An integrator of robot cells loads and unloads machine tools for small machine shops. It needs a pneumatic parallel two-jaw gripper, with fingers, for the wrist of a small robot arm. The gripper picks blocks out of deep fixtures among coolant and chips, so its fingers reach well below its body. Both jaws must move equally, so that the block stays centred.

The integrator buys 500 a year under a framework contract and services the cells itself. Seals must be catalogue sizes that can be changed with hand tools.

The robot's adapter plate is fixed. It has four M5 screws in one row, at 10 and 27 mm either side of the middle, with 8 mm centring sleeves at the outer two. Its two air holes are 39 mm apart and 6.5 mm in front of the row. The gripper must also bolt on by its rear, with air then from hoses on M5 ports. It must hold two magnetic switches of 5 x 5 x 25 mm. A valve on the robot keeps the grip if the supply fails.

The maker has a general machine shop with sheet-metal work and printing. It can call on foundries, moulders, gear cutters, heat treaters, platers and stockists.

| Need | Target or limit |
|---|---|
| Stroke of each jaw | 14 mm, in 0.12 s (117 mm/s) |
| Force of each jaw at 6 bar | 160 N |
| Workpiece | 1.6 kg, 30 to 50 mm wide; grip at least twice its weight at friction 0.2 |
| Grip centre below the body | at least 55 mm |
| Length open x width x height | 220 x 65 x 135 mm |
| Mass with fingers | 1.8 kg |
| Repeatability at the grip | 0.1 mm |
| Air | 2 to 8 bar |
| Protection | IP67 |
| Life without regreasing | 5 million cycles |
| Price | 900 euros |

The designer's answer:

**What the long fingers do to the guides**

The block weighs 15.7 N, which is little. The hard load is the gripper's own force acting far below its guides. I put the grip centre 61.5 mm under the body and the upper guides 35 mm above the underside, so the lever is 96.5 mm. At 8 bar the rating scales to 213 N a jaw, which gives 213 x 96.5 = 20.6 N m. With two guide rods to a jaw, each rod takes about 10.3 N m.

**Bore**

Each jaw needs 160 N after friction. With a 10 mm rod through the piston, a 20 mm bore gives 236 mm² and 141 N at 6 bar, which is too little. A 22 mm bore gives 302 mm² and 181 N, leaving 21 N for friction. The rod passes right through, so the force is the same opening and closing.

**Fitting two cylinders into the space**

Two cylinders on one axis are the slim answer. Each piston with its stops and stroke takes 30 mm, and each end cap with its retaining ring takes 23 mm, so the body would be 106 mm long. Open jaws and fingers add 120 mm. The total of 226 mm breaks the 220 mm limit.

One cylinder above the other adds 27 mm to a 49 mm body. With the grip only 55 mm below it and half a finger foot under that, the height is 140.5 mm against 135 mm.

Side by side, 27 mm apart, the cylinders fit a body of 76 x 56 x 49 mm. Separate guide rods outside them would break the 65 mm width, so the piston rods are guides too.

**Keeping the jaws together**

Each jaw's second guide, 9.5 mm above the underside, is a round rack. Both racks mesh with one pinion between them, so the jaws move equally. A single larger piston could drive one jaw and let the pinion drive the other, but then the teeth would carry half the grip on every stroke. With a piston for each jaw they carry only the difference.

The worst case is one jaw blocked at 8 bar. Each mesh then takes 241 N. On 5.6 mm of face at module 0.8 that is 241 / (5.6 x 0.8 x 0.33) = 163 MPa at the tooth root, and case-hardened 16MnCr5 endures at least 300 MPa. The pinion has 22 teeth on an 8.8 mm pitch radius and turns 91 degrees over the stroke.

**Rods, bushes and the price**

Profiled rails would guide well, but they need accurately milled seats and covers against chips. The price rules them out. The round rods run in eight bought bushes, lined with PTFE for a life without regreasing, 60 mm apart for the racks and 54 mm for the piston rods. In the caps the bushes lie outside the rod seals, which lengthens the guide.

The rods are hardened stainless 420. Where they leave the jaw, 10.3 N m on 91 mm³ is 113 MPa.

All four rods pass through the body. Their free ends stand beyond it even with the jaws open, and when the jaws close they go 15 mm into blind holes in the opposite jaw. Each jaw holds one piston rod and the diagonally opposite rack. One jaw turned half round therefore serves both sides, which also helps the price.

**Clamping a rod in 10 mm of jaw**

An M5 screw of class 12.9 at 8.5 N m pulls each rod's nose onto the floor of its seat with about 8.5 kN. That keeps the face shut up to about 13.5 N m, above the 10.3 N m of the grip. The mean pressure is 200 MPa, rising to about 350 MPa at the edge. 6061 would yield there, so the jaws are 7075-T6. A flat on the nose sets the teeth upright and holds the rod while the screw is tightened.

One blocked fingertip is worse, as the second piston then pushes on the same jaw through its rack, 71 mm above the grip. At 8 bar that is 213 x (96.5 + 71) / 2 = 17.8 N m a rod before bush friction, and the face opens. A stronger clamp has to be worked out before release.

The finger screws stand in a diamond. In a 30 x 32 mm rectangle they would break into the rod holes.

**Air to opposite ends**

The pistons run in opposite directions, so each port must feed opposite ends of the two cylinders. The plate has only two air holes, and outside hoses would hang among the chips. Two lengthwise galleries at different heights make the crossing inside the body. The price is seven plugged openings, each a possible leak.

One stroke needs 2 x 302 x 14 = 8.5 cm³ of compressed air. In 0.12 s that is about 14 m/s through a 2.5 mm drilling.

The air enters beyond the pistons' tracks, where the bore widens from 22 to 22.6 mm. The piston seals therefore touch no sharp hole during assembly.

**Coolant and switches**

Wipers close every rod exit, and O-rings seal caps, cover and plugs. The racks pass right through, so the gear chamber keeps its volume and draws no coolant in.

A magnet in the front rack passes behind two undercut slots. A switch drops into a slot's wide end, slides under the lips and clamps with its own screw. Leads leave forward, clear of the jaws, and are tied at the adapter plate.

**Fingers**

Each finger holds nearly 100 cm³ of metal. In steel the pair would weigh 1.5 kg of the 1.8 kg allowed, so they are 6061. Small hardened steel inserts with crossed teeth take the wear.

**Making 500 a year**

A casting die would not pay back at this number. Body, jaws and fingers are milled from bar or plate; rods, caps, pistons, cover and plugs are turned. Piston rod and rack start as one blank. Body, jaws and caps are hard anodised, so the cylinder bores and the caps' pilots are cut with room for the coating.

**Assembly and service**

1. Plug the drillings and press in the rack bushes.
2. Fit the pistons on their rods and slide them into their bores, then fit the caps and their circlips.
3. Slide in the racks and press the wipers over their ends, so no tooth crosses a lip.
4. Screw on the jaws.
5. Push both jaws shut, which times the racks, and insert the pinion from below.
6. Fit the cover and its circlip, then the port plugs and the fingers.

To reach a piston's seals, take off the finger, which covers the rod screws, then the jaw, the cap's circlip and the cap. The cover has a thread for pulling it.

**Check**

- Stroke: met, 14 mm a jaw between rubber stops.
- Stroke time: to be tested.
- Force: to be tested at the jaw, where 181 N less friction should leave 160 N. Missed at the fingertips. The couple loads the bushes with 2 x 96.5 / 57 = 3.4 times the tip force, so bush friction of 0.10 to 0.05 cuts the 160 N to between 120 and 137 N. This is what the reach costs, and before release the buyer must say whether 160 N at the jaw is enough. If not, a larger bore has to be worked out, which will load the rods and their screws harder; the model still has the 22 mm bore.
- Workpiece: width met, with an opening of 27 to 55 mm. Holding is met by calculation at 6 bar: 2 x 0.2 x 120 = 48 N, three times the weight. It is missed at 2 bar, where a third of that barely equals the weight; twice the weight needs about 4 bar. A bought IP67 pressure switch must therefore come in the box; it isn't in the model yet. The integrator fits it in the closing line, between the robot's holding valve and the gripper, and the robot lifts no block until it reports enough pressure. Before release a pull test must fix its setting. The cell then stands still on weaker air, and the buyer has yet to say whether it may.
- Reach: met, 61.5 mm.
- Size: met, 196 x 58 x 122 mm over open fingers, plugs and sleeves.
- Mass: met by estimate, about 1.56 kg from the volumes. That is 14% over my own budget of 1.37 kg, even with drilled rods and relieved fingers.
- Repeatability: to be tested. Bush play of 0.03 mm lets the tip swing about 0.1 mm, though the grip always takes it up the same way.
- Air: 8 bar missed on strength, until the rods' clamp withstands a blocked finger; running at 2 bar to be tested.
- IP67 and life: to be tested.
- Adapter plate, rear mounting and switches: met. Top and rear have M5 threads at 10 and 27 mm and 8 mm sleeve seats, the air holes lie 39 mm apart and 6.5 mm forward, and the switches' nests are 5.5 x 26 mm. When the gripper hangs by its rear, two M3 x 3 set screws must also shut the air holes in the top.
- Seals: met, catalogue sizes (rod 10 x 14 x 3, piston 22 x 16 x 2.4 mm, metric O-rings) and hand tools; the bushes need a press.
- Price: not costed, and it must cover the pressure switch too. Quotes for 500 a year must settle it before release. The shared jaw and rod blank, the round guides and the absence of casting tools serve it.

design.py (build123d, millimetres) builds the pieces and their assembly, and ends with product, the parts list, where each made piece names the folder of its shop programs. Its other words: bodies: what moves as one, the first standing still; joins: how the copies of a body hold; joints: a tree, each at 0 in the pose drawn; flexible: thin and springy; stops: copies that meet at the end of a range; couples: gears, screws, belts and cables; order: each copy with the way it comes from, and how far; show: about six seconds of the product at work; stands: false if it is held, hung or bolted down; mounted: what a wall, door or bench holds; part_of: the larger machine; carries: the load of its use; yearly: how many are made in a year; spec: the ratings, loads, sizes and flows of such a product; drives: what moves each axis; tools: tool points with their payload.

FILE: design.py
"""Long-stroke pneumatic parallel gripper: two through-rod pistons, two round racks and one pinion."""
import math

from build123d import *


# General
PITCH = {2.5: 0.45, 3: 0.5, 4: 0.7, 5: 0.8}  # ISO metric coarse threads
DRILL_POINT = 140
LEAD = 0.3  # lead-in of small seats
SEAL_LEAD, SEAL_ANGLE = 1.5, 20  # lead-in of the rods' ends and the caps' pilots
SEAL_RISE = SEAL_LEAD * math.tan(math.radians(SEAL_ANGLE))
PLAY = 0.03  # comes off each made shaft that runs or slips in an H7 bore
COAT = 0.025  # hard anodising, which closes a bore and swells a shaft by its thickness; coated fits are drawn as cut, with room for it
CORD, CORD_DEPTH, CORD_GROOVE = 1.5, 1.15, 2.0  # ISO 3601 O-rings and their grooves
THIN_CORD, THIN_DEPTH = 1, 0.75  # those of the cover and the port plugs

# Body; its origin is the middle of the underside
BODY_L, BODY_W, BODY_H = 76, 56, 49
BODY_Z = 71  # underside above the fingers' soles
EDGE = 1.5  # chamfer on all edges of body and jaws
END, SIDE = BODY_L / 2, BODY_W / 2
CYL_Y, CYL_Z, BORE = 13.5, 35, 22
CAP_BORE, TRACK_X = 22.6, 16  # beyond the piston's track the bore is wider than the seal's free lips, and the air ways enter there
BORE_LEAD, TRACK_LEAD, BORE_LEAD_ANGLE = 0.6, 0.45, 30  # lead-ins for the O-rings and for the piston seal
RACK_Y, RACK_Z = 13, 9.5
HANG_D, HANG_DEPTH, HANG_Y, HANG_Z = 2.5, 3, -25, 44.5  # plain holes for the prongs of the anodising rack; empty in use

# Sensor slots. A magnetic T-slot switch 5 x 5 x 25 is laid into a nest, slid under the lips to any point of the magnet's travel,
# and jacked against them by its own screw. Its lead leaves the nest forward, clear of the jaws, and is tied at the robot's adapter plate.
SLOT_W, SLOT_DEPTH = 4.5, 6.5
NEST_W, NEST_L, NEST_R = 5.5, 26, 2
SLOT_STEP = 3  # above and below the front rack's axis
SLOTS = [(1, -1), (-1, 1)]  # above or below, and the end with the nest
CHANNEL_H, CHANNEL_END = 5.2, 24  # the undercut behind the lips, from the nest to this far past the middle
CHANNEL_W = 6  # its width is the smallest T-slot cutter's
CHANNEL_RIB = 0.8  # left between a channel and the other slot's nest
CHANNEL_STEP = (NEST_W + CHANNEL_W) / 2 + CHANNEL_RIB - SLOT_STEP

# Motion and ratings
STROKE = 14
GAP = 8  # body to jaw
BAR, MOST_BAR = 6, 8
JAW_FORCE = 160  # N, rated at the jaw; at the tips of fingers this long the greased bushes leave 120 to 137
JAW_SPEED, PAYLOAD = 117, 1.6  # mm/s, kg; with 120 N a side and a friction of 0.2, the serrated inserts hold three times that weight

# Mounting sides, top and rear alike
MOUNT_THREAD, MOUNT_DEPTH = 5, 8.5
MOUNT_X, MOUNT_INNER_X, MOUNT_REAR_Z = 27, 10, 20  # one row, clear of the bores; the outer threads have centring seats
MOUNT_SLEEVE, MOUNT_SLEEVE_BORE = 8, 5.5
SLEEVE_L, SLEEVE_SEAT = 3.8, 2

# Air ways: the left port opens the jaws, the right port closes them
PORT_X, PORT_Z = 19.5, 21.5
PORT_THREAD, PORT_DEPTH = 5, 8  # M5 pneumatic port, in a flat face for a fitting's gasket
DIRECT_Y, DIRECT_SEAT, DIRECT_TAPPED = -6.5, 9, 4  # direct ports: an O-ring seat, and a plug's thread that ends above the cylinder
FEED = 2.5  # risers and cross drillings
GALLERY_THREAD = 4  # the galleries have its core size
OPEN_Y, CLOSE_Y = 0.5, 5  # the two risers from the underside, and the galleries that they meet
OPEN_Z, CLOSE_Z = 26, PORT_Z  # heights of the galleries
CLOSE_RISER = 30  # up into the rear cylinder
FEED_THREAD, GRUB_SUNK = 3, 0.8  # set screws shut the drillings
FEED_PLUG_L, FEED_TAPPED, GALLERY_PLUG_L, GALLERY_TAPPED = 4, 5.6, 5, 7
PLUG_D, PLUG_HEAD, PLUG_EDGE = 12, 2, 0.4
PLUG_L, PLUG_NECK, PLUG_NECK_L = 6.5, 3.9, 1.2
PLUG_COLLAR = 0.5  # keeps the thread's relief away from the socket's floor
PLUG_RING_D, PLUG_RING_GROOVE = 9, 1.5  # the O-ring lies in the head's underside
PLUG_KEY, PLUG_KEY_DEPTH, PLUG_PILOT_DEPTH = 3, 1.5, 1.6  # socket for an ISO 2936 key

# Rods, bushes and their seals
ROD = 10
ROD_L, ROD_SEAT = 103, 10  # length, and depth in the jaw
ROD_TAIL = END + GAP + ROD_SEAT - ROD_L  # x of the free end, which is a rod's origin
# The screw's 8.5 kN keep the nose's end face shut on the jaw up to 13.5 N m; a grip at 8 bar bends each rod with 10.3 N m at most.
ROD_THREAD, ROD_THREAD_DEPTH, ROD_SCREW_L = 5, 11, 20
NOSE_D, NOSE_L, NOSE_FLAT = 9.3, 2.5, 3.8  # the nose passes inside the seals' lips, and its flat clocks the rod in the jaw
NOSE_LEAD = (ROD - PLAY - NOSE_D) / 2 / math.tan(math.radians(SEAL_ANGLE))
ROD_CORE_DEPTH, TAIL_BORE, PISTON_TAIL, RACK_TAIL = 40, 7, 39, 31  # both ends are drilled out to cut the moving mass
ROD_CLEAR = 10.5  # wherever a rod passes without touching
BUSH_D, BUSH_L, BUSH_JOINT = 12, 10, 0.2  # ISO 3547 wrapped bush
WIPER_D, WIPER_L = 14, 3  # pressed into an open seat, over the end of the fitted rod
LIP = 0.4  # seals and wipers are drawn this much, on the diameter, into what they press on
CUP_D, CUP_L, CUP_GROOVE = 14, 3, 3.5  # rod seal
MAGNET_D, MAGNET_L, MAGNET_HOLE, MAGNET_DEPTH = 4, 2, 4.1, 2.6  # in the front rack's back, behind the sensor slots
MAGNET_FLAT, MAGNET_FLAT_DEPTH = 8, 2  # keeps the rack's steel from shorting the magnet

# Piston; its origin is its middle
PISTON_D, PISTON_L = 21.7, 14
PISTON_STEP = 3  # seals lie this far to one side of the middle, wear ring and pin to the other
PISTON_SEAL_D, PISTON_SEAL_L, PISTON_SEAL_GROOVE = 16, 2.4, 2.6
WEAR_D, WEAR_L, WEAR_GROOVE, WEAR_JOINT = 19, 4, 4.2, 1
PIN_D, PIN_L, PIN_WALL, PIN_SLIT = 3, 16, 0.6, 0.36  # ISO 8752 spring pin
BUMPER_D, BUMPER_T, BUMPER_SEAT = 16, 2, 1  # 90 Shore A
PISTON_FORCE = round(BAR / 10 * math.pi / 4 * (BORE ** 2 - ROD ** 2))  # N, either way

# Cylinder cap; its origin is its inner face, on which the piston stops
CAP_X = STROKE / 2 + PISTON_L / 2 + BUMPER_T - BUMPER_SEAT
CAP_FLANGE_D, CAP_FLANGE_L = 23.9, 2
CAP_PILOT = CAP_BORE - PLAY - COAT
CAP_NECK_D, CAP_NECK_L = 17, 8  # air reaches the piston round the neck
CAP_RING, CAP_RING_AT = 20, 12  # bore and middle of the O-ring
CAP_CUP_AT = 1.7  # start of the rod seal's groove; the bush lies outside the seal, for a long guide
CAP_SEAT, CAP_GROOVE, CAP_SLOT, CAP_EDGE = 24, 25.2, 1.3, 1.8  # DIN 472 bore, groove and edge
CAP_SUNK = CAP_EDGE + CAP_SLOT
CAP_L = END - CAP_X - CAP_SUNK
CAP_CLIP = dict(groove=CAP_GROOVE, thick=1.2, lug=4.4, back=2.6, gap=5.2)
PLIER_HOLE = 2

# Pinion and cover
MODULE, TEETH, PRESSURE_ANGLE, BACKLASH = 0.8, 22, 20, 0.06
PITCH_R, TOOTH_PITCH = MODULE * TEETH / 2, MODULE * math.pi
RACK_GAPS = 10  # within the stroke they reach no bush or lip
PINION_W, PINION_PLAY, PINION_LEAD = 5.6, 0.1, 0.5  # the teeth's ends are chamfered to slide into mesh
CHAMBER = 20  # the cover seals here, so that its O-ring passes the circlip's wider bore untouched
CHAMBER_TOP = RACK_Z + PINION_W / 2 + PINION_PLAY
PINION_Z = RACK_Z - PINION_W / 2  # its underside
JOURNAL, SPIGOT, SPIGOT_L = 8, 6, 5  # the pinion turns on the cover's journal, whose spigot is borne in the body
SPIGOT_SEAT_TOP = CHAMBER_TOP + SPIGOT_L + 0.5
SPIGOT_DRILL, SPIGOT_DRILL_TOP = 5.8, SPIGOT_SEAT_TOP + 0.6  # ahead of the reamer
COVER_SEAT, COVER_GROOVE, COVER_SLOT, COVER_EDGE = 21, 22, 1.1, 1.5  # DIN 472 bore, groove and edge
COVER_SUNK = COVER_EDGE + COVER_SLOT
PULL_THREAD, PULL_DEPTH = 2.5, 5  # the centre hole is blind, and tapped to pull the cover
COVER_T, COVER_BOSS_D = 2.8, 12
COVER_BOSS_H, COVER_SHOULDER = PINION_Z - PINION_PLAY - COVER_SUNK, CHAMBER_TOP - COVER_SUNK
COVER_H = COVER_SHOULDER + SPIGOT_L
COVER_RING_D, COVER_RING_GROOVE = CHAMBER - 2 * THIN_DEPTH, 1.3
COVER_CLIP = dict(groove=COVER_GROOVE, thick=1, lug=4.2, back=2.4, gap=5)
COVER_CLIP_TURN, CAP_CLIP_TURN = 100, 45  # where the circlips' gaps lie

# Jaw; its origin is the middle of the inner face's lower edge
JAW_T = 26
JAW_X = END + GAP
JAW_SET_BACK = 0.5  # of its top and sides, to run clear of a plate on either mounting side
JAW_W, JAW_H = BODY_W - 2 * JAW_SET_BACK, BODY_H - JAW_SET_BACK
ROD_SCREW_HOLE, ROD_SCREW_BORE, ROD_SCREW_SUNK = 5.3, 10, 5.5  # ISO 273 fine hole and counterbore for ISO 4762 M5
KEY_D, KEY_H, KEY_R = 9.9, 2.2, 1.6  # the D-shaped foot of a rod's seat, which takes the nose
TAIL_ROOM, TAIL_ROOM_DEPTH = 12, 22  # blind holes for the other jaw's rods
HELD_RODS = [(-CYL_Y, CYL_Z), (RACK_Y, RACK_Z)]  # y, z of a jaw's own piston rod and rack
FREE_RODS = [(-y, z) for y, z in HELD_RODS]
CAM_THREAD, CAM_DEPTH, CAM_XS, CAM_Z = 2.5, 5, (3, 10.5), 5.5  # threads for a switch cam
FINGER_SCREW_Y, FINGER_SCREW_Z, FINGER_SCREW_MID = 15, 16, BODY_H / 2
CENTRED_SCREWS = [(0, FINGER_SCREW_MID + s * FINGER_SCREW_Z) for s in (1, -1)]
FINGER_SCREWS = CENTRED_SCREWS + [(s * FINGER_SCREW_Y, FINGER_SCREW_MID) for s in (-1, 1)]
FINGER_THREAD, FINGER_THREAD_DEPTH, FINGER_SCREW_L = 4, 12, 25
FINGER_SLEEVE, FINGER_SLEEVE_BORE = 6, 4.3
SLEEVE_DRILL, SLEEVE_DRILL_DEPTH = 5.8, 2.6  # ahead of the reamer

# Finger; its origin lies in the plane of its seat, level with its sole
FINGER_H, FINGER_W, FINGER_T = 116.5, 40, 19
FINGER_REACH, KNEE_Z, CRANK, FINGER_R, FINGER_EDGE = 46, 53.5, 30, 20, 0.5
FINGER_BLEND = 2  # radius on knee and heel
FINGER_X = JAW_X + JAW_T
SLOPE = math.tan(math.radians(CRANK))
HEEL_X = FINGER_T - KNEE_Z * SLOPE
INNER_KNEE_Z = KNEE_Z + FINGER_T * math.tan(math.radians(CRANK / 2))
INNER_HEEL_X = (FINGER_T - INNER_KNEE_Z) * SLOPE
FINGER_OUTLINE = [(0, FINGER_H), (0, INNER_KNEE_Z), (INNER_HEEL_X, FINGER_T), (-FINGER_REACH, FINGER_T),
                  (-FINGER_REACH, 0), (HEEL_X, 0), (FINGER_T, KNEE_Z), (FINGER_T, FINGER_H)]
SCREW_HOLE, SCREW_BORE, SCREW_SUNK = 4.5, 8, 4.2  # counterbores for ISO 4762 M4
RELIEF_D, RELIEF_DEPTH = 20, 16  # between the screws, shut by the jaw; cuts the moving mass

# Serrated insert; its origin is the middle of its back
INSERT, INSERT_H, INSERT_Y, INSERT_Z = 10, 8, 12.5, FINGER_T / 2
INSERT_SLOT, INSERT_PLAY, INSERT_R = 2.5, 0.1, 1
INSERT_X = INSERT_SLOT - FINGER_REACH
SERRATIONS, SERRATION_PITCH, SERRATION_DEPTH = 5, 1.8, 0.7
SERRATED = SERRATIONS * SERRATION_PITCH
INSERT_THREAD_DEPTH, INSERT_DRILL_DEPTH = 5.1, 6.2
INSERT_SCREW_BORE = 9
INSERT_SCREW_L, INSERT_SCREW_IN = 12, 4
INSERT_SCREW_X = INSERT_X + INSERT_SCREW_L - INSERT_SCREW_IN

UP = (Align.CENTER, Align.CENTER, Align.MIN)
DOWN = (Align.CENTER, Align.CENTER, Align.MAX)
TOP, BOTTOM, FRONT, REAR, RIGHT, LEFT = (0, 0, 1), (0, 0, -1), (0, -1, 0), (0, 1, 0), (1, 0, 0), (-1, 0, 0)


def core(thread):
    return round(thread - PITCH[thread], 2)


def core_depth(thread, depth):
    return depth + 2 * PITCH[thread]


def point_length(d):
    return d / 2 / math.tan(math.radians(DRILL_POINT / 2))


def on(face, *points):
    """Places for holes that enter a face with this normal."""
    return [Plane(origin=p, z_dir=face).location for p in points]


def drilled(d, depth):
    Cylinder(d / 2, depth, align=DOWN, mode=Mode.SUBTRACT)
    with Locations((0, 0, -depth)):
        Cone(0, d / 2, point_length(d), align=DOWN, mode=Mode.SUBTRACT)


def tapped(thread, depth):
    drilled(core(thread), core_depth(thread, depth))
    Cylinder(thread / 2, depth, align=DOWN, mode=Mode.SUBTRACT)


def seat(d, depth, lead=LEAD, angle=45):
    """A flat-bottomed bore with a lead-in."""
    Cylinder(d / 2, depth, align=DOWN, mode=Mode.SUBTRACT)
    if lead:
        Cone(d / 2, d / 2 + lead * math.tan(math.radians(angle)), lead, align=DOWN, mode=Mode.SUBTRACT)


def rod_exit():
    """The seats of a wiper and of the bush behind it."""
    seat(WIPER_D, WIPER_L)
    with Locations((0, 0, -WIPER_L)):
        seat(BUSH_D, BUSH_L)


def ring_section(inner, outer, middle, width):
    """The section of a ring or groove about Z."""
    with BuildSketch(Plane.XZ) as section:
        with Locations(((inner + outer) / 4, middle)):
            Rectangle((outer - inner) / 2, width)
    return section.sketch


def chamfered_block(length, width, height):
    """The block of body and jaws, standing on z = 0; its chamfers meet in mitres."""
    with BuildPart() as block:
        for plane, size, mode in ((Plane.XY, (length, width), Mode.ADD), (Plane.XZ, (length, height), Mode.INTERSECT), (Plane.YZ, (width, height), Mode.INTERSECT)):
            with BuildSketch(Plane((0, 0, height / 2), plane.x_dir, plane.z_dir)) as view:
                Rectangle(*size)
                chamfer(view.vertices(), EDGE)
            extrude(amount=BODY_L, both=True, mode=mode)
    return block.part


def make_body():
    with BuildPart() as body:
        add(chamfered_block(BODY_L, BODY_W, BODY_H))
        # cylinders, rack bores and air galleries
        with BuildSketch(Plane.YZ):
            with Locations((-CYL_Y, CYL_Z), (CYL_Y, CYL_Z)):
                Circle((BORE + COAT) / 2)
            with Locations((-RACK_Y, RACK_Z), (RACK_Y, RACK_Z)):
                Circle(ROD_CLEAR / 2)
            with Locations((OPEN_Y, OPEN_Z), (CLOSE_Y, CLOSE_Z)):
                Circle(core(GALLERY_THREAD) / 2)
        extrude(amount=END, both=True, mode=Mode.SUBTRACT)
        for x, face in ((END, RIGHT), (-END, LEFT)):
            with Locations(*on(face, (x, -CYL_Y, CYL_Z), (x, CYL_Y, CYL_Z))):
                seat(CAP_SEAT, CAP_SUNK + CAP_FLANGE_L)
                with Locations((0, 0, CAP_SLOT - CAP_SUNK)):
                    seat(CAP_GROOVE, CAP_SLOT, lead=0)
                with Locations((0, 0, -CAP_SUNK - CAP_FLANGE_L)):
                    seat(CAP_BORE + COAT, END - CAP_SUNK - CAP_FLANGE_L - TRACK_X, lead=BORE_LEAD, angle=BORE_LEAD_ANGLE)
                with Locations((0, 0, TRACK_X - END)):
                    seat(BORE + COAT, TRACK_X, lead=TRACK_LEAD, angle=BORE_LEAD_ANGLE)
            with Locations(*on(face, (x, -RACK_Y, RACK_Z), (x, RACK_Y, RACK_Z))):
                rod_exit()
            with Locations(*on(face, (x, OPEN_Y, OPEN_Z), (x, CLOSE_Y, CLOSE_Z))):
                seat(GALLERY_THREAD, GALLERY_TAPPED, lead=0)
            with Locations(*on(face, (x, HANG_Y, HANG_Z))):
                drilled(HANG_D, HANG_DEPTH)
        # gear chamber
        with Locations(*on(BOTTOM, (0, 0, 0))):
            seat(COVER_SEAT, COVER_SUNK)
            with Locations((0, 0, COVER_SLOT - COVER_SUNK)):
                seat(COVER_GROOVE, COVER_SLOT, lead=0)
            with Locations((0, 0, -COVER_SUNK)):
                seat(CHAMBER, COVER_SHOULDER, lead=BORE_LEAD, angle=BORE_LEAD_ANGLE)
            drilled(SPIGOT_DRILL, SPIGOT_DRILL_TOP)
            with Locations((0, 0, -CHAMBER_TOP)):
                seat(SPIGOT, SPIGOT_SEAT_TOP - CHAMBER_TOP)
        # sensor slots, and the channels behind their lips
        with BuildSketch(Plane.XZ.offset(SIDE)):
            for side, end in SLOTS:
                with Locations((0, RACK_Z + side * SLOT_STEP)):
                    Rectangle(BODY_L, SLOT_W)
                    with Locations((end * END, 0)):
                        RectangleRounded(2 * NEST_L, NEST_W, NEST_R)
        extrude(amount=-SLOT_DEPTH, mode=Mode.SUBTRACT)
        with BuildSketch(Plane.XZ.offset(SIDE - SLOT_DEPTH)):
            with Locations(*[(end * END, RACK_Z + side * CHANNEL_STEP) for side, end in SLOTS]):
                SlotCenterToCenter(2 * (END + CHANNEL_END), CHANNEL_W)
        extrude(amount=CHANNEL_H, mode=Mode.SUBTRACT)
        # each side port, its cross drilling, and the direct port that meets it through the front cylinder
        for x, y in ((-PORT_X, OPEN_Y), (PORT_X, CLOSE_Y)):
            with Locations(*on(FRONT, (x, -SIDE, PORT_Z))):
                tapped(PORT_THREAD, PORT_DEPTH)
                drilled(FEED, SIDE + y)
            with Locations(*on(TOP, (x, DIRECT_Y, BODY_H))):
                drilled(FEED, BODY_H - PORT_Z)
                seat(FEED_THREAD, DIRECT_TAPPED, lead=0)
                seat(DIRECT_SEAT, CORD_DEPTH, lead=0)
        # the crossing to the rear cylinder, whose piston runs the other way
        with Locations(*on(BOTTOM, (-PORT_X, OPEN_Y, 0))):
            drilled(FEED, OPEN_Z)
            seat(FEED_THREAD, FEED_TAPPED, lead=0)
        with Locations(*on(BOTTOM, (-PORT_X, CLOSE_Y, 0))):
            drilled(FEED, CLOSE_RISER)
            seat(FEED_THREAD, FEED_TAPPED, lead=0)
        with Locations(*on(REAR, (PORT_X, SIDE, OPEN_Z))):
            drilled(FEED, SIDE - OPEN_Y)
            seat(FEED_THREAD, FEED_TAPPED, lead=0)
        # the two mounting sides
        for face, y, z in ((TOP, 0, BODY_H), (REAR, SIDE, MOUNT_REAR_Z)):
            with Locations(*on(face, *[(s * x, y, z) for x in (MOUNT_X, MOUNT_INNER_X) for s in (-1, 1)])):
                tapped(MOUNT_THREAD, MOUNT_DEPTH)
            with Locations(*on(face, (-MOUNT_X, y, z), (MOUNT_X, y, z))):
                seat(MOUNT_SLEEVE, SLEEVE_SEAT)
    return body.part


def jaw_key(y, z):
    """The outline of the floor of a rod's seat, with the flat that clocks the rod."""
    with BuildSketch(Plane((ROD_SEAT, y, z), REAR, RIGHT)) as key:
        Circle(KEY_D / 2)
        with Locations((NOSE_FLAT + PLAY, 0)):
            Rectangle(KEY_D, KEY_D, align=(Align.MIN, Align.CENTER), mode=Mode.SUBTRACT)
        fillet(key.vertices(), KEY_R)
    return key.sketch


def make_jaw():
    with BuildPart() as jaw:
        with Locations((JAW_T / 2, 0, 0)):
            add(chamfered_block(JAW_T, JAW_W, JAW_H))
        # seats of its own rods, and room for the other jaw's
        with Locations(*on(LEFT, *[(0, y, z) for y, z in HELD_RODS])):
            seat(ROD, ROD_SEAT - KEY_H)
        for y, z in HELD_RODS:
            extrude(jaw_key(y, z), amount=KEY_H, dir=LEFT, mode=Mode.SUBTRACT)
        with Locations(*on(LEFT, *[(0, y, z) for y, z in FREE_RODS])):
            drilled(TAIL_ROOM, TAIL_ROOM_DEPTH)
            seat(TAIL_ROOM, TAIL_ROOM_DEPTH)
        # finger face
        with Locations(*on(RIGHT, *[(JAW_T, y, z) for y, z in HELD_RODS])):
            CounterBoreHole(ROD_SCREW_HOLE / 2, ROD_SCREW_BORE / 2, ROD_SCREW_SUNK)
        with Locations(*on(RIGHT, *[(JAW_T, y, z) for y, z in FINGER_SCREWS])):
            tapped(FINGER_THREAD, FINGER_THREAD_DEPTH)
        with Locations(*on(RIGHT, *[(JAW_T, y, z) for y, z in CENTRED_SCREWS])):
            seat(SLEEVE_DRILL, SLEEVE_DRILL_DEPTH, lead=0)
            seat(FINGER_SLEEVE, SLEEVE_SEAT)
        with Locations(*on(FRONT, *[(x, -JAW_W / 2, CAM_Z) for x in CAM_XS])):
            tapped(CAM_THREAD, CAM_DEPTH)
    return jaw.part


def finger_side():
    with BuildSketch(Plane.XZ) as side:
        Polygon(*FINGER_OUTLINE, align=None)
        fillet([side.vertices().sort_by_distance(corner)[0] for corner in FINGER_OUTLINE[1:3]], FINGER_R)
        fillet([side.vertices().sort_by_distance(corner)[0] for corner in FINGER_OUTLINE[5:7]], FINGER_BLEND)
    return side.sketch


def make_finger():
    with BuildPart() as finger:
        extrude(finger_side(), amount=FINGER_W / 2, both=True)
        chamfer(finger.faces().filter_by(Axis.Y).edges(), FINGER_EDGE)
        # slot and screws of the inserts
        with Locations((-FINGER_REACH, 0, INSERT_Z)):
            Box(2 * INSERT_SLOT, FINGER_W, INSERT, mode=Mode.SUBTRACT)
        with Locations(*on(RIGHT, *[(FINGER_T, s * INSERT_Y, INSERT_Z) for s in (-1, 1)])):
            CounterBoreHole(SCREW_HOLE / 2, INSERT_SCREW_BORE / 2, FINGER_T - INSERT_SCREW_X)
        # screws and sleeves toward the jaw
        with Locations(*on(RIGHT, *[(FINGER_T, y, BODY_Z + z) for y, z in FINGER_SCREWS])):
            CounterBoreHole(SCREW_HOLE / 2, SCREW_BORE / 2, SCREW_SUNK)
        with Locations(*on(LEFT, *[(0, y, BODY_Z + z) for y, z in CENTRED_SCREWS])):
            seat(SLEEVE_DRILL, SLEEVE_DRILL_DEPTH, lead=0)
            seat(FINGER_SLEEVE, SLEEVE_SEAT)
        with Locations(*on(LEFT, (0, 0, BODY_Z + FINGER_SCREW_MID))):
            seat(RELIEF_D, RELIEF_DEPTH, lead=0)
    return finger.part


def make_insert():
    with BuildPart() as insert:
        with BuildSketch():
            RectangleRounded(INSERT - INSERT_PLAY, INSERT - INSERT_PLAY, INSERT_R)
        extrude(amount=INSERT_H - SERRATION_DEPTH)
        Box(SERRATED, SERRATED, INSERT_H, align=UP)
        for plane in (Plane.XZ, Plane.YZ):  # crossed 90 degree grooves leave pyramids
            with BuildSketch(plane):
                with Locations((0, INSERT_H)), GridLocations(SERRATION_PITCH, 0, SERRATIONS + 1, 1):
                    RegularPolygon(SERRATION_DEPTH, 4)
            extrude(amount=INSERT, both=True, mode=Mode.SUBTRACT)
        with Locations(*on(BOTTOM, (0, 0, 0))):
            seat(core(FINGER_THREAD), INSERT_DRILL_DEPTH, lead=0)
            seat(FINGER_THREAD, INSERT_THREAD_DEPTH, lead=0)
    return insert.part


def rod_blank(tail):
    """What piston rod and rack share: a ground rod with a tapped and flatted nose at the jaw's end."""
    r, nose, neck = (ROD - PLAY) / 2, NOSE_D / 2, ROD_L - NOSE_L
    with BuildPart() as rod:
        with BuildSketch(Plane.XZ):
            Polygon((0, 0), (r - SEAL_RISE, 0), (r, SEAL_LEAD), (r, neck - NOSE_LEAD), (nose, neck), (nose, ROD_L), (0, ROD_L), align=None)
        revolve(axis=Axis.Z)
        with BuildSketch(Plane.YZ):
            Polygon((r, neck), (r, ROD_L), (NOSE_FLAT - LEAD, ROD_L), (NOSE_FLAT, ROD_L - LEAD), (NOSE_FLAT, neck), align=None)
        extrude(amount=ROD, both=True, mode=Mode.SUBTRACT)
        with Locations((0, 0, ROD_L)):
            drilled(core(ROD_THREAD), ROD_CORE_DEPTH)
            seat(ROD_THREAD, ROD_THREAD_DEPTH, lead=0)
        with Locations(*on(BOTTOM, (0, 0, 0))):
            drilled(TAIL_BORE, tail)
    return rod.part


def make_piston_rod():
    with BuildPart() as rod:
        add(rod_blank(PISTON_TAIL))
        with Locations(*on(REAR, (0, 0, -ROD_TAIL - PISTON_STEP))):  # on the neutral axis of the grip's bending
            Hole(PIN_D / 2)
    return rod.part


def make_rack():
    pitch_line, flank = PITCH_R - RACK_Y, math.tan(math.radians(PRESSURE_ANGLE))
    deep = 1.25 * MODULE
    root, mouth = TOOTH_PITCH / 4 - deep * flank, TOOTH_PITCH / 4 + deep * flank
    with BuildPart() as rack:
        add(rod_blank(RACK_TAIL))
        with BuildSketch(Plane.YZ):
            with Locations((pitch_line, -ROD_TAIL)), GridLocations(0, TOOTH_PITCH, 1, RACK_GAPS):
                Polygon((deep, -root), (deep, root), (-deep, mouth), (-deep, -mouth), align=None)
        extrude(amount=ROD, both=True, mode=Mode.SUBTRACT)
        with Locations(*on(REAR, (0, ROD / 2, -ROD_TAIL))):
            seat(MAGNET_HOLE, MAGNET_DEPTH, lead=0)
        with Locations((0, ROD / 2, -ROD_TAIL)):
            Box(ROD, 2 * MAGNET_FLAT_DEPTH, MAGNET_FLAT, mode=Mode.SUBTRACT)
    return rack.part


def make_piston():
    with BuildPart() as piston:
        Cylinder(PISTON_D / 2, PISTON_L)
        chamfer(piston.edges().filter_by(GeomType.CIRCLE), LEAD)
        with Locations(*on(TOP, (0, 0, PISTON_L / 2)), *on(BOTTOM, (0, 0, -PISTON_L / 2))):
            seat(BUMPER_D, BUMPER_SEAT, lead=0)
            with Locations((0, 0, -BUMPER_SEAT)):
                seat(ROD, PISTON_L / 2)
        revolve(ring_section(PISTON_SEAL_D, BORE, PISTON_STEP, PISTON_SEAL_GROOVE), Axis.Z, mode=Mode.SUBTRACT)
        revolve(ring_section(WEAR_D, BORE, -PISTON_STEP, WEAR_GROOVE), Axis.Z, mode=Mode.SUBTRACT)
        revolve(ring_section(0, ROD + 2 * CORD_DEPTH, PISTON_STEP, CORD_GROOVE), Axis.Z, mode=Mode.SUBTRACT)
        with Locations(*on(REAR, (0, 0, -PISTON_STEP))):
            Hole(PIN_D / 2)
    return piston.part


def make_cap():
    r, neck, flange = CAP_PILOT / 2, CAP_NECK_D / 2, CAP_FLANGE_D / 2
    with BuildPart() as cap:
        with BuildSketch(Plane.XZ):
            Polygon((0, 0), (neck - LEAD, 0), (neck, LEAD), (neck, CAP_NECK_L), (r - SEAL_RISE, CAP_NECK_L), (r, CAP_NECK_L + SEAL_LEAD),
                    (r, CAP_L - CAP_FLANGE_L), (flange, CAP_L - CAP_FLANGE_L), (flange, CAP_L), (0, CAP_L), align=None)
        revolve(axis=Axis.Z)
        Hole(ROD_CLEAR / 2)
        with Locations((0, 0, CAP_L)):
            rod_exit()
        revolve(ring_section(0, CUP_D, CAP_CUP_AT + CUP_GROOVE / 2, CUP_GROOVE), Axis.Z, mode=Mode.SUBTRACT)
        revolve(ring_section(CAP_BORE - 2 * CORD_DEPTH, CAP_SEAT, CAP_RING_AT, CORD_GROOVE), Axis.Z, mode=Mode.SUBTRACT)
    return cap.part


def make_pinion():
    alpha = math.radians(PRESSURE_ANGLE)
    base, root, tip = PITCH_R * math.cos(alpha), PITCH_R - 1.25 * MODULE, PITCH_R + MODULE
    half = (TOOTH_PITCH / 2 - BACKLASH) / (2 * PITCH_R) + math.tan(alpha) - alpha  # half a tooth's angle on the base circle
    rolls = [math.sqrt((tip / base) ** 2 - 1) * k / 6 for k in range(7)]
    flank = [(base * math.hypot(1, t), half - t + math.atan(t)) for t in rolls]
    with BuildPart() as pinion:
        with BuildSketch(mode=Mode.PRIVATE) as tooth:
            with BuildLine():
                lower, upper = ([(r * math.cos(a), s * r * math.sin(a)) for r, a in flank] for s in (-1, 1))
                Spline(lower)
                ThreePointArc(lower[-1], (tip, 0), upper[-1])
                Spline(upper[::-1])
                Polyline(upper[0], (0, 0), lower[0])
            make_face()
        with BuildSketch():
            Circle(root)
            with PolarLocations(0, TEETH):
                add(tooth.sketch)
        extrude(amount=PINION_W)
        with BuildSketch(Plane.XZ):
            with Locations((tip, 0), (tip, PINION_W)):
                RegularPolygon(PINION_LEAD, 4)
        revolve(axis=Axis.Z, mode=Mode.SUBTRACT)
        with Locations(*on(TOP, (0, 0, PINION_W)), *on(BOTTOM, (0, 0, 0))):
            seat(JOURNAL, PINION_W / 2)
    return pinion.part


def make_cover():
    with BuildPart() as cover:
        for d, height in ((CHAMBER, COVER_T), (JOURNAL, COVER_SHOULDER), (SPIGOT, COVER_H)):
            Cylinder((d - PLAY) / 2, height, align=UP)
            chamfer(cover.edges().sort_by(Axis.Z)[-1], LEAD)
        Cylinder(COVER_BOSS_D / 2, COVER_BOSS_H, align=UP)
        revolve(ring_section(COVER_RING_D, COVER_GROOVE, COVER_T / 2, COVER_RING_GROOVE), Axis.Z, mode=Mode.SUBTRACT)
        with Locations(*on(BOTTOM, (0, 0, 0))):
            tapped(PULL_THREAD, PULL_DEPTH)
    return cover.part


def make_port_plug():
    with BuildPart() as plug:
        Cylinder(PLUG_D / 2, PLUG_HEAD, align=UP)
        chamfer(plug.edges().sort_by(Axis.Z)[-1], PLUG_EDGE)
        Cylinder(PORT_THREAD / 2, PLUG_L, align=DOWN)
        chamfer(plug.edges().sort_by(Axis.Z)[0], 2 * LEAD)
        revolve(ring_section(PLUG_NECK, PLUG_D, -PLUG_COLLAR - PLUG_NECK_L / 2, PLUG_NECK_L), Axis.Z, mode=Mode.SUBTRACT)
        revolve(ring_section(PLUG_RING_D - 2 * PLUG_RING_GROOVE, PLUG_RING_D, THIN_DEPTH / 2, THIN_DEPTH), Axis.Z, mode=Mode.SUBTRACT)
        with Locations((0, 0, PLUG_HEAD)):
            drilled(PLUG_KEY, PLUG_PILOT_DEPTH)
        with BuildSketch(Plane.XY.offset(PLUG_HEAD)):
            RegularPolygon((PLUG_KEY + PLAY) / 2, 6, major_radius=False)
        extrude(amount=-PLUG_KEY_DEPTH, mode=Mode.SUBTRACT)
    return plug.part


def sleeve(outer, inner):
    with BuildPart() as ring:
        Cylinder(outer / 2, SLEEVE_L, align=UP)
        chamfer(ring.edges().filter_by(GeomType.CIRCLE), LEAD)
        Hole(inner / 2)
    return ring.part


def make_finger_sleeve():
    return sleeve(FINGER_SLEEVE - PLAY, FINGER_SLEEVE_BORE)


def make_mount_sleeve():
    return sleeve(MOUNT_SLEEVE - PLAY, MOUNT_SLEEVE_BORE)


def make_bumper():
    with BuildPart() as bumper:
        Cylinder(BUMPER_D / 2, BUMPER_T, align=UP)
        Hole(ROD_CLEAR / 2)
    return bumper.part


# Bought parts

def make_bush():
    with BuildPart() as bush:
        Cylinder(BUSH_D / 2, BUSH_L, align=UP)
        Hole(ROD / 2)
        chamfer(bush.edges().filter_by(GeomType.CIRCLE), LEAD)
        with Locations((0, -BUSH_D / 2, 0)):
            Box(BUSH_JOINT, BUSH_D, BUSH_L, align=UP, mode=Mode.SUBTRACT)
    return bush.part


def lip_ring(inner, outer, length, shape):
    """A moulded seal between two diameters; shape gives its section in fractions of its width and length."""
    inner, outer = inner - LIP, outer + LIP
    with BuildPart() as seal:
        with BuildSketch(Plane.XZ):
            Polygon(*[((inner + u * (outer - inner)) / 2, v * length) for u, v in shape], align=None)
        revolve(axis=Axis.Z)
    return seal.part


def make_wiper():
    return lip_ring(ROD, WIPER_D, WIPER_L, [(0.3, 0), (0.85, 0), (0.95, 0.15), (0.95, 1), (0.6, 1), (0.45, 0.7), (0.3, 1), (0, 1), (0, 0.8), (0.25, 0.5), (0, 0.25), (0, 0.15)])


def make_rod_seal():
    return lip_ring(ROD, CUP_D, CUP_L, [(0.12, 0), (0.88, 0), (1, 0.7), (1, 1), (0.7, 1), (0.5, 0.5), (0.3, 1), (0, 1), (0, 0.7)])


def make_piston_seal():
    return lip_ring(PISTON_SEAL_D, BORE, PISTON_SEAL_L, [(0, -0.25), (0.2, -0.5), (0.5, -0.3), (0.8, -0.5), (1, -0.2), (1, 0.2), (0.8, 0.5), (0.5, 0.3), (0.2, 0.5), (0, 0.25)])


def make_wear_ring():
    with BuildPart() as ring:
        revolve(ring_section(WEAR_D, BORE - 2 * PLAY, 0, WEAR_L), Axis.Z)
        with Locations((BORE / 2, 0, 0)):
            Box(BORE, WEAR_JOINT, WEAR_L, mode=Mode.SUBTRACT)
    return ring.part


def make_o_ring(bore, cord=CORD):
    with BuildPart() as ring:
        Torus((bore + cord) / 2, cord / 2)
    return ring.part


def make_circlip(groove, thick, lug, back, gap):
    """DIN 472, sprung into its groove, with its gap at -y."""
    outer = groove / 2
    reach, across = outer - lug + PLIER_HOLE, gap / 2 + PLIER_HOLE
    turn = math.asin(across / reach)
    with BuildPart() as ring:
        with BuildSketch() as flat:
            Circle(outer + back)
            with Locations((0, -0.2 * back)):
                Circle(outer - 0.8 * back, mode=Mode.SUBTRACT)  # the ring thins toward its lugs
            with Locations(Rot(0, 0, math.degrees(turn))), Locations((-gap / 4, -outer)):
                Rectangle(2 * PLIER_HOLE + gap / 2, 2 * lug)
            mirror(about=Plane.YZ)
            Circle(outer, mode=Mode.INTERSECT)
            Rectangle(gap, groove, align=(Align.CENTER, Align.MAX), mode=Mode.SUBTRACT)
            fillet(flat.vertices(), 0.2 * back)
            with Locations(*[(s * across, -reach * math.cos(turn)) for s in (-1, 1)]):
                Circle(PLIER_HOLE / 2, mode=Mode.SUBTRACT)
        extrude(amount=thick)
    return ring.part


def make_spring_pin():
    with BuildPart() as pin:
        Cylinder(PIN_D / 2, PIN_L, align=DOWN)
        chamfer(pin.edges().filter_by(GeomType.CIRCLE), PIN_WALL, PIN_WALL / 2)
        Hole(PIN_D / 2 - PIN_WALL)
        with Locations((0, -PIN_D / 2, 0)):
            Box(PIN_SLIT, PIN_D, PIN_L, align=DOWN, mode=Mode.SUBTRACT)
    return pin.part


def make_magnet():
    with BuildPart() as magnet:
        Cylinder(MAGNET_D / 2, MAGNET_L, align=UP)
        fillet(magnet.edges().filter_by(GeomType.CIRCLE), MAGNET_L / 10)
    return magnet.part


def make_cap_screw(thread, length):
    head, key = {4: (7, 3), 5: (8.5, 4)}[thread]  # ISO 4762
    with BuildPart() as screw:
        Cylinder(head / 2, thread, align=UP)
        chamfer(screw.edges().sort_by(Axis.Z)[-1], thread / 10)
        Cylinder(thread / 2, length, align=DOWN)
        chamfer(screw.edges().sort_by(Axis.Z)[0], thread / 10)
        with BuildSketch(Plane.XY.offset(thread)):
            RegularPolygon(key / 2, 6, major_radius=False)
        extrude(amount=-0.55 * thread, mode=Mode.SUBTRACT)
    return screw.part


def make_set_screw(thread, length):
    with BuildPart() as screw:  # ISO 4026
        Cylinder(thread / 2, length, align=DOWN)
        chamfer(screw.edges().sort_by(Axis.Z)[0], 0.12 * thread)
        with BuildSketch():
            RegularPolygon(thread / 4, 6, major_radius=False)
        extrude(amount=-0.4 * length, mode=Mode.SUBTRACT)
    return screw.part


def pointing(way, x, y, z):
    """The place of a round piece whose axis points along +x (way 1) or -x (way -1)."""
    return Location((x, y, z), (0, 90 * way, 0))


def twice(piece, *places):
    """Copies for the right jaw, then the same for the left jaw, half a turn about the pinion; heights count from the body's underside."""
    return [Location((0, 0, BODY_Z), (0, 0, turn)) * place * piece for turn in (0, 180) for place in places]

if __name__ == "__main__":
    unit = Pos(0, 0, BODY_Z)
    piston_at = pointing(1, 0, -CYL_Y, CYL_Z)
    caps_at = [pointing(s, s * CAP_X, -CYL_Y, CYL_Z) for s in (1, -1)]
    exits_at = [pointing(s, s * (END - WIPER_L), RACK_Y, RACK_Z) for s in (1, -1)]
    ports_at = [unit * Location((s * PORT_X, -SIDE, PORT_Z), (90, 0, 30)) for s in (-1, 1)]
    cover_at = unit * Pos(0, 0, COVER_SUNK)
    finger_at = Pos(FINGER_X, 0, -BODY_Z)
    port_ring, feed_plug = make_o_ring(DIRECT_SEAT - 2 * CORD), make_set_screw(FEED_THREAD, FEED_PLUG_L)
    port_plug, plug_ring, mount_sleeve = make_port_plug(), make_o_ring(PLUG_RING_D - 2 * THIN_CORD, THIN_CORD), make_mount_sleeve()
    assembly = Compound(children=[
        unit * make_body(),  # Body-1
        *twice(make_jaw(), Pos(JAW_X, 0, 0)),  # Jaw
        *twice(make_finger(), finger_at),  # Finger
        *twice(make_insert(), *[finger_at * pointing(-1, INSERT_X, s * INSERT_Y, INSERT_Z) for s in (-1, 1)]),  # Serrated insert
        *twice(make_cap_screw(FINGER_THREAD, INSERT_SCREW_L), *[finger_at * pointing(1, INSERT_SCREW_X, s * INSERT_Y, INSERT_Z) for s in (-1, 1)]),  # Insert screw
        *twice(make_cap_screw(FINGER_THREAD, FINGER_SCREW_L), *[pointing(1, FINGER_X + FINGER_T - SCREW_SUNK, y, z) for y, z in FINGER_SCREWS]),  # Finger screw
        *twice(make_finger_sleeve(), *[pointing(1, FINGER_X - SLEEVE_SEAT, y, z) for y, z in CENTRED_SCREWS]),  # Finger sleeve
        *twice(make_cap_screw(ROD_THREAD, ROD_SCREW_L), *[pointing(1, FINGER_X - ROD_SCREW_SUNK, y, z) for y, z in HELD_RODS]),  # Rod screw
        *twice(make_piston_rod(), piston_at * Pos(0, 0, ROD_TAIL)),  # Piston rod
        *twice(make_piston(), piston_at),  # Piston
        *twice(make_spring_pin(), piston_at * Location((0, -PIN_L / 2, -PISTON_STEP), (90, 0, 0))),  # Piston pin
        *twice(make_o_ring(ROD), piston_at * Pos(0, 0, PISTON_STEP)),  # Piston O-ring
        *twice(make_piston_seal(), piston_at * Pos(0, 0, PISTON_STEP)),  # Piston seal
        *twice(make_wear_ring(), piston_at * Pos(0, 0, -PISTON_STEP)),  # Wear ring
        *twice(make_bumper(), *[pointing(s, s * (PISTON_L / 2 - BUMPER_SEAT), -CYL_Y, CYL_Z) for s in (1, -1)]),  # Bumper
        *twice(make_cap(), *caps_at),  # Cylinder cap
        *twice(make_bush(), *[at * Pos(0, 0, CAP_L - WIPER_L - BUSH_L) for at in caps_at]),  # Cap bush
        *twice(make_rod_seal(), *[at * Location((0, 0, CAP_CUP_AT + CUP_GROOVE), (180, 0, 0)) for at in caps_at]),  # Rod seal
        *twice(make_wiper(), *[at * Pos(0, 0, CAP_L - WIPER_L) for at in caps_at]),  # Cap wiper
        *twice(make_o_ring(CAP_RING), *[at * Pos(0, 0, CAP_RING_AT) for at in caps_at]),  # Cap O-ring
        *twice(make_circlip(**CAP_CLIP), *[at * Location((0, 0, CAP_L), (0, 0, -s * CAP_CLIP_TURN)) for at, s in zip(caps_at, (1, -1))]),  # Cap circlip
        *twice(make_rack(), pointing(1, ROD_TAIL, RACK_Y, RACK_Z)),  # Rack
        unit * Location((0, MAGNET_DEPTH - RACK_Y - ROD / 2, RACK_Z), (90, 0, 0)) * make_magnet(),  # Magnet-1
        *twice(make_bush(), *[at * Pos(0, 0, -BUSH_L) for at in exits_at]),  # Rack bush
        *twice(make_wiper(), *exits_at),  # Rack wiper
        unit * Pos(0, 0, PINION_Z) * make_pinion(),  # Pinion-1
        cover_at * make_cover(),  # Pinion cover-1
        cover_at * Pos(0, 0, COVER_T / 2) * make_o_ring(CHAMBER - 2 * THIN_CORD, THIN_CORD),  # Cover O-ring-1
        cover_at * Location((0, 0, -COVER_CLIP["thick"]), (0, 0, COVER_CLIP_TURN)) * make_circlip(**COVER_CLIP),  # Cover circlip-1
        *[at * port_plug for at in ports_at],  # Port plug
        *[at * Pos(0, 0, THIN_DEPTH / 2) * plug_ring for at in ports_at],  # Plug O-ring
        *[unit * Pos(s * PORT_X, DIRECT_Y, BODY_H - CORD_DEPTH + CORD / 2) * port_ring for s in (-1, 1)],  # Direct port O-ring
        *[unit * Location((-PORT_X, y, GRUB_SUNK), (180, 0, 0)) * feed_plug for y in (OPEN_Y, CLOSE_Y)],  # Feed plug
        unit * Location((PORT_X, SIDE - GRUB_SUNK, OPEN_Z), (-90, 0, 0)) * feed_plug,  # Feed plug-3
        *[unit * pointing(s, s * (END - GRUB_SUNK), y, z) * make_set_screw(GALLERY_THREAD, GALLERY_PLUG_L) for y, z in ((OPEN_Y, OPEN_Z), (CLOSE_Y, CLOSE_Z)) for s in (1, -1)],  # Gallery plug
        *[unit * Pos(s * MOUNT_X, 0, BODY_H - SLEEVE_SEAT) * mount_sleeve for s in (-1, 1)],  # Mount sleeve
    ])


JAWS = {1: (RIGHT, LEFT), 2: (LEFT, RIGHT)}  # the way out and the way in of each jaw
EXITS = {1: (RIGHT, LEFT), 2: (LEFT, RIGHT), 3: (LEFT, RIGHT), 4: (RIGHT, LEFT)}  # the same for caps and rack exits
GRIP_X = FINGER_X + INSERT_X - INSERT_H
PINION_SWING = math.degrees(STROKE / 2 / PITCH_R)


def of_jaw(n, name, each=1):
    return [f"{name}-{(n - 1) * each + k + 1}" for k in range(each)]


def put(copies, way, travel):
    return {"put": [copies] if isinstance(copies, str) else copies, "from": way, "travel": travel}


def moving(n):
    counts = {"Jaw": 1, "Finger": 1, "Serrated insert": 2, "Insert screw": 2, "Finger screw": 4, "Finger sleeve": 2, "Rod screw": 2, "Piston rod": 1,
              "Piston": 1, "Piston pin": 1, "Piston O-ring": 1, "Piston seal": 1, "Wear ring": 1, "Bumper": 2, "Rack": 1}
    return [copy for name, each in counts.items() for copy in of_jaw(n, name, each)]


def assembly_order():
    """The unit is greased for life: bores, seals, rods and bushes with pneumatic grease; teeth and journal with 1 g of NLGI 2 lithium EP grease."""
    steps = [{"put": ["Body-1"]},
             put(["Feed plug-1", "Feed plug-2"], BOTTOM, 10), put("Feed plug-3", REAR, 10),
             put(["Gallery plug-1", "Gallery plug-3"], RIGHT, 10), put(["Gallery plug-2", "Gallery plug-4"], LEFT, 10),
             *[put(f"Rack bush-{k}", out, 20) for k, (out, _) in EXITS.items()]]
    for n, (out, inward) in JAWS.items():
        steps += [{"group": f"piston {n}", "steps": [
                      {"put": [f"Piston-{n}"]}, put(f"Piston O-ring-{n}", out, 15), put(f"Piston rod-{n}", inward, 70), put(f"Piston pin-{n}", FRONT, 25),
                      put(f"Wear ring-{n}", inward, 60), put(f"Piston seal-{n}", out, 60), put(f"Bumper-{2 * n - 1}", out, 60), put(f"Bumper-{2 * n}", inward, 60)]},
                  put(f"@piston {n}", out, 100)]  # the wear ring leads, and centres the seal past the air ways
    for k, (out, inward) in EXITS.items():
        steps += [{"group": f"cap {k}", "steps": [
                      {"put": [f"Cylinder cap-{k}"]}, put(f"Cap bush-{k}", out, 20), put(f"Rod seal-{k}", inward, 15), put(f"Cap wiper-{k}", out, 10), put(f"Cap O-ring-{k}", inward, 20)]},
                  put(f"@cap {k}", out, 45), put(f"Cap circlip-{k}", out, 25)]
    steps += [put("Rack-1", RIGHT, 100),
              {"group": "front rack", "steps": [{"put": ["Rack-2"]}, put("Magnet-1", FRONT, 10)]}, put("@front rack", LEFT, 100),
              *[put(f"Rack wiper-{k}", out, 25) for k, (out, _) in EXITS.items()]]  # over the racks' ends, so that no tooth passes a lip
    for n, (out, _) in JAWS.items():  # the flats in the jaw set the rack's teeth upright, and hold both rods against the screws' torque
        steps += [put(f"Jaw-{n}", out, 15), put(of_jaw(n, "Rod screw", 2), out, 35)]
    steps += [put("Pinion-1", BOTTOM, 20),  # greased; both jaws are pushed shut on their bumpers, which times the racks
              {"group": "cover", "steps": [{"put": ["Pinion cover-1"]}, put("Cover O-ring-1", TOP, 20)]},
              put("@cover", BOTTOM, 25), put("Cover circlip-1", BOTTOM, 10)]
    for k in (1, 2):
        steps += [{"group": f"plug {k}", "steps": [{"put": [f"Port plug-{k}"]}, put(f"Plug O-ring-{k}", REAR, 10)]}, put(f"@plug {k}", FRONT, 10)]
    for n, (out, inward) in JAWS.items():
        steps += [put(of_jaw(n, "Finger sleeve", 2), out, 10),
                  {"group": f"finger {n}", "steps": [{"put": [f"Finger-{n}"]}, put(of_jaw(n, "Serrated insert", 2), inward, 10), put(of_jaw(n, "Insert screw", 2), out, 75)]},
                  put(f"@finger {n}", out, 60), put(of_jaw(n, "Finger screw", 4), out, 35)]
    return steps + [put(["Mount sleeve-1", "Mount sleeve-2"], TOP, 10), put(["Direct port O-ring-1", "Direct port O-ring-2"], TOP, 10)]


def air_way(port, cylinder):
    """From the left (-1) or right (1) direct port to the room that it fills in the front (-1) or rear (1) cylinder."""
    return {"of": "air", "bar": BAR, "bore": 2, "in": [port * PORT_X, DIRECT_Y, BODY_Z + BODY_H - CORD],
            "out": [-port * cylinder * PORT_X, cylinder * (CYL_Y + (BORE + CAP_NECK_D) / 4), BODY_Z + CYL_Z]}


HARD_ANODISED = "#a3a284 hard anodised aluminium"
BUSH = {"bought": "wrapped composite bush 10 x 12 x 10", "material": "mild steel strip with sintered bronze and PTFE lining", "finish": "tin-plated steel", "grams": 2.59}
WIPER = {"bought": "press-in rod wiper 10 x 14 x 3, double lip, polyurethane on a stiffening ring", "material": "TPU", "finish": "black rubber", "grams": 0.2}
CIRCLIP = {"material": "spring steel", "finish": "blackened spring steel", "flexible": True}
NITRILE = {"material": "rubber NBR", "finish": "black rubber"}

product = {
    "name": "Long-stroke pneumatic parallel gripper",
    "yearly": 500,
    "pieces": {
        "Body": {"folder": "body", "material": "aluminium 6061-T6", "finish": HARD_ANODISED,
                 "threads": [{"male": False, "d": PORT_THREAD, "pitch": PITCH[PORT_THREAD], "from": [x, -SIDE, PORT_Z], "to": [x, PORT_DEPTH - SIDE, PORT_Z]} for x in (-PORT_X, PORT_X)]},
        "Jaw": {"folder": "jaw", "material": "aluminium 7075-T6", "finish": HARD_ANODISED},
        "Finger": {"folder": "finger", "material": "aluminium 6061-T6", "finish": "bright aluminium"},
        "Serrated insert": {"folder": "insert", "material": "tool steel O1", "finish": "nickel"},
        "Piston rod": {"folder": "piston_rod", "material": "stainless steel 420", "finish": "ground stainless steel"},
        "Rack": {"folder": "rack", "material": "stainless steel 420", "finish": "ground stainless steel"},
        "Piston": {"folder": "piston", "material": "aluminium 6061-T6", "finish": "aluminium"},
        "Cylinder cap": {"folder": "cap", "material": "aluminium 6061-T6", "finish": "#55584f hard anodised aluminium"},
        "Pinion": {"folder": "pinion", "material": "case-hardening steel 16MnCr5", "finish": "greased steel"},  # with one jaw blocked, each mesh takes a piston's whole force
        "Pinion cover": {"folder": "cover", "material": "phosphor bronze", "finish": "#e6c88e bronze"},
        "Port plug": {"folder": "port_plug", "material": "brass C360", "finish": "nickel",  # tightened to 1 N m
                      "threads": [{"male": True, "d": PORT_THREAD, "pitch": PITCH[PORT_THREAD], "from": [0, 0, -PLUG_COLLAR - PLUG_NECK_L], "to": [0, 0, -PLUG_L]}]},
        "Finger sleeve": {"folder": "finger_sleeve", "material": "stainless steel 303", "finish": "stainless steel"},
        "Mount sleeve": {"folder": "mount_sleeve", "material": "stainless steel 303", "finish": "stainless steel"},
        "Bumper": {"folder": "bumper", **NITRILE},
        "Cap bush": BUSH,
        "Rack bush": BUSH,
        "Cap wiper": WIPER,
        "Rack wiper": WIPER,
        "Rod seal": {"bought": "pneumatic rod seal 10 x 14 x 3, polyurethane u-cup, 16 bar", "material": "TPU", "finish": "blue", "grams": 0.2},
        "Piston seal": {"bought": "pneumatic piston seal 22 x 16 x 2.4, double-acting polyurethane lip seal, 12 bar", "material": "TPU", "finish": "blue", "grams": 0.4},
        "Wear ring": {"bought": "split piston guide ring 22 x 19 x 4, filled PTFE", "material": "PTFE", "finish": "brown plastic", "grams": 0.8, "flexible": True},
        "Piston O-ring": {"bought": "ORING 10x1.5", **NITRILE},
        "Cap O-ring": {"bought": "ORING 20x1.5", **NITRILE},
        "Cover O-ring": {"bought": "ORING 18x1", **NITRILE},
        "Plug O-ring": {"bought": "ORING 7x1", **NITRILE},
        "Direct port O-ring": {"bought": "ORING 6x1.5", **NITRILE},
        "Cap circlip": {"bought": "bore circlip DIN 472 24 x 1.2, groove 25.2 x 1.3", "grams": 1.38, **CIRCLIP},
        "Cover circlip": {"bought": "bore circlip DIN 472 21 x 1, groove 22 x 1.1", "grams": 0.95, **CIRCLIP},
        "Piston pin": {"bought": "slotted spring pin ISO 8752 3 x 16, heavy duty, 6.32 kN", "material": "spring steel", "finish": "oiled spring steel", "grams": 0.528, "flexible": True},
        "Magnet": {"bought": f"MAGNET {MAGNET_D}x{MAGNET_L}"},
        "Rod screw": {"bought": f"ISO4762 M{ROD_THREAD}x{ROD_SCREW_L}", "finish": "zinc flake steel"},  # class 12.9, tightened to 8.5 N m
        "Finger screw": {"bought": f"ISO4762 M{FINGER_THREAD}x{FINGER_SCREW_L}", "finish": "zinc steel"},  # tightened to 2.5 N m
        "Insert screw": {"bought": f"ISO4762 M{FINGER_THREAD}x{INSERT_SCREW_L}", "finish": "blackened steel"},  # tightened to 2 N m
        "Feed plug": {"bought": f"ISO4026 M{FEED_THREAD}x{FEED_PLUG_L}"},
        "Gallery plug": {"bought": f"ISO4026 M{GALLERY_THREAD}x{GALLERY_PLUG_L}"},
    },
    "bodies": {"housing": ["Body-1"], "right jaw": moving(1), "left jaw": moving(2) + ["Magnet-1"], "pinion": ["Pinion-1"]},
    "joins": [
        *[[f"Rack {name}-{k}", "Body-1", "press"] for name in ("bush", "wiper") for k in EXITS],
        *[[f"Cap {name}-{k}", f"Cylinder cap-{k}", "press"] for name in ("bush", "wiper") for k in EXITS],
        *[[f"Piston pin-{n}", f"{name}-{n}", "press"] for name in ("Piston", "Piston rod") for n in JAWS],
        *[[bumper, f"Piston-{n}", "glue"] for n in JAWS for bumper in of_jaw(n, "Bumper", 2)],
        ["Magnet-1", "Rack-2", "glue"],
        *[[f"{name}-{k}", "Body-1", "rests"] for name in ("Mount sleeve", "Direct port O-ring") for k in (1, 2)],  # in use the robot's adapter plate shuts them in
        *[[f"Cap circlip-{k}", "Body-1", "snap"] for k in EXITS],
        ["Cover circlip-1", "Body-1", "snap"],
        # Anaerobic sealant makes the set screws air-tight, and removable threadlocker keeps the cap screws
        *[[f"{name}-{k + 1}", "Body-1", "glue"] for name, count in (("Feed plug", 3), ("Gallery plug", 4)) for k in range(count)],
        *[[screw, f"{rod}-{n}", "glue"] for n in JAWS for screw, rod in zip(of_jaw(n, "Rod screw", 2), ("Piston rod", "Rack"))],
        *[[screw, f"Jaw-{n}", "glue"] for n in JAWS for screw in of_jaw(n, "Finger screw", 4)],
        *[[f"Insert screw-{k}", f"Serrated insert-{k}", "glue"] for k in (1, 2, 3, 4)],
    ],
    "joints": [
        {"name": "right jaw", "type": "slide", "on": "housing", "moves": "right jaw", "at": [0, -CYL_Y, BODY_Z + CYL_Z], "axis": RIGHT, "range": [-STROKE / 2, STROKE / 2]},
        {"name": "pinion", "type": "hinge", "on": "housing", "moves": "pinion", "at": [0, 0, BODY_Z + RACK_Z], "axis": BOTTOM, "range": [-PINION_SWING, PINION_SWING]},
        {"name": "left jaw", "type": "slide", "on": "housing", "moves": "left jaw", "at": [0, CYL_Y, BODY_Z + CYL_Z], "axis": LEFT, "range": [-STROKE / 2, STROKE / 2]},
    ],
    "couples": [
        {"follows": "pinion", "drive": "right jaw", "ratio": math.degrees(1 / PITCH_R), "between": ["Pinion-1", "Rack-1"]},
        {"follows": "left jaw", "drive": "pinion", "ratio": math.radians(PITCH_R), "between": ["Rack-2", "Pinion-1"]},
    ],
    "stops": [
        {"joint": "right jaw", "at": STROKE / 2, "between": ["Bumper-1", "Cylinder cap-1"]},
        {"joint": "right jaw", "at": -STROKE / 2, "between": ["Bumper-2", "Cylinder cap-2"]},
        {"joint": "left jaw", "at": STROKE / 2, "between": ["Bumper-3", "Cylinder cap-3"]},
        {"joint": "left jaw", "at": -STROKE / 2, "between": ["Bumper-4", "Cylinder cap-4"]},
    ],
    # Supply: filtered air, 2 to 8 bar, from a 5/2 valve on the robot through the two direct ports; the side ports are plugged.
    # With hoses on the side ports instead, two M3 x 3 set screws shut the direct ports.
    # The unit has no electric part: switches for the front slots and the valve that keeps the grip at a stop are accessories.
    # Fingers, and jaws and body, close on each other unguarded: the unit works inside the robot's fence.
    "drives": [{"joint": "right jaw", "by": ["Body-1", "Piston-1"], "rated": JAW_FORCE, "peak": round(JAW_FORCE * MOST_BAR / BAR), "speed": JAW_SPEED}],
    "tools": [{"on": "Serrated insert-1", "at": [GRIP_X, 0, INSERT_Z], "payload_kg": PAYLOAD}],  # all four inserts share the workpiece
    "order": assembly_order(),
    "show": [{"move": {"right jaw": way * STROKE / 2}, "seconds": seconds} for way, seconds in ((1, 0.8), (-1, 1.2), (-1, 0.8), (1, 1.2), (-1, 1.2), (0, 0.8))],
    "carries": [{"on": [f"Serrated insert-{k}" for k in (1, 2, 3, 4)], "newtons": round(PAYLOAD * 9.81)}],
    "stands": False,
    "mounted": ["Body-1"],
    "part_of": "robot arm",
    "spec": {
        "grams": 1370,
        "ip": 67,
        "work": [{"drive": "right jaw", "by": "fluid", "out": "left jaw", "travel": STROKE, "newtons": JAW_FORCE, "rated": PISTON_FORCE}],
        "loads": [{"in": "Body-1", "bar": MOST_BAR},
                  *[{"on": insert, "newtons": JAW_FORCE * MOST_BAR / BAR / 2, "way": out} for n, (out, _) in JAWS.items() for insert in of_jaw(n, "Serrated insert", 2)]],
        "flows": [air_way(port, cylinder) for port in (-1, 1) for cylinder in (-1, 1)],
        "mates": [["Body-1", "M5"]],
    },
}
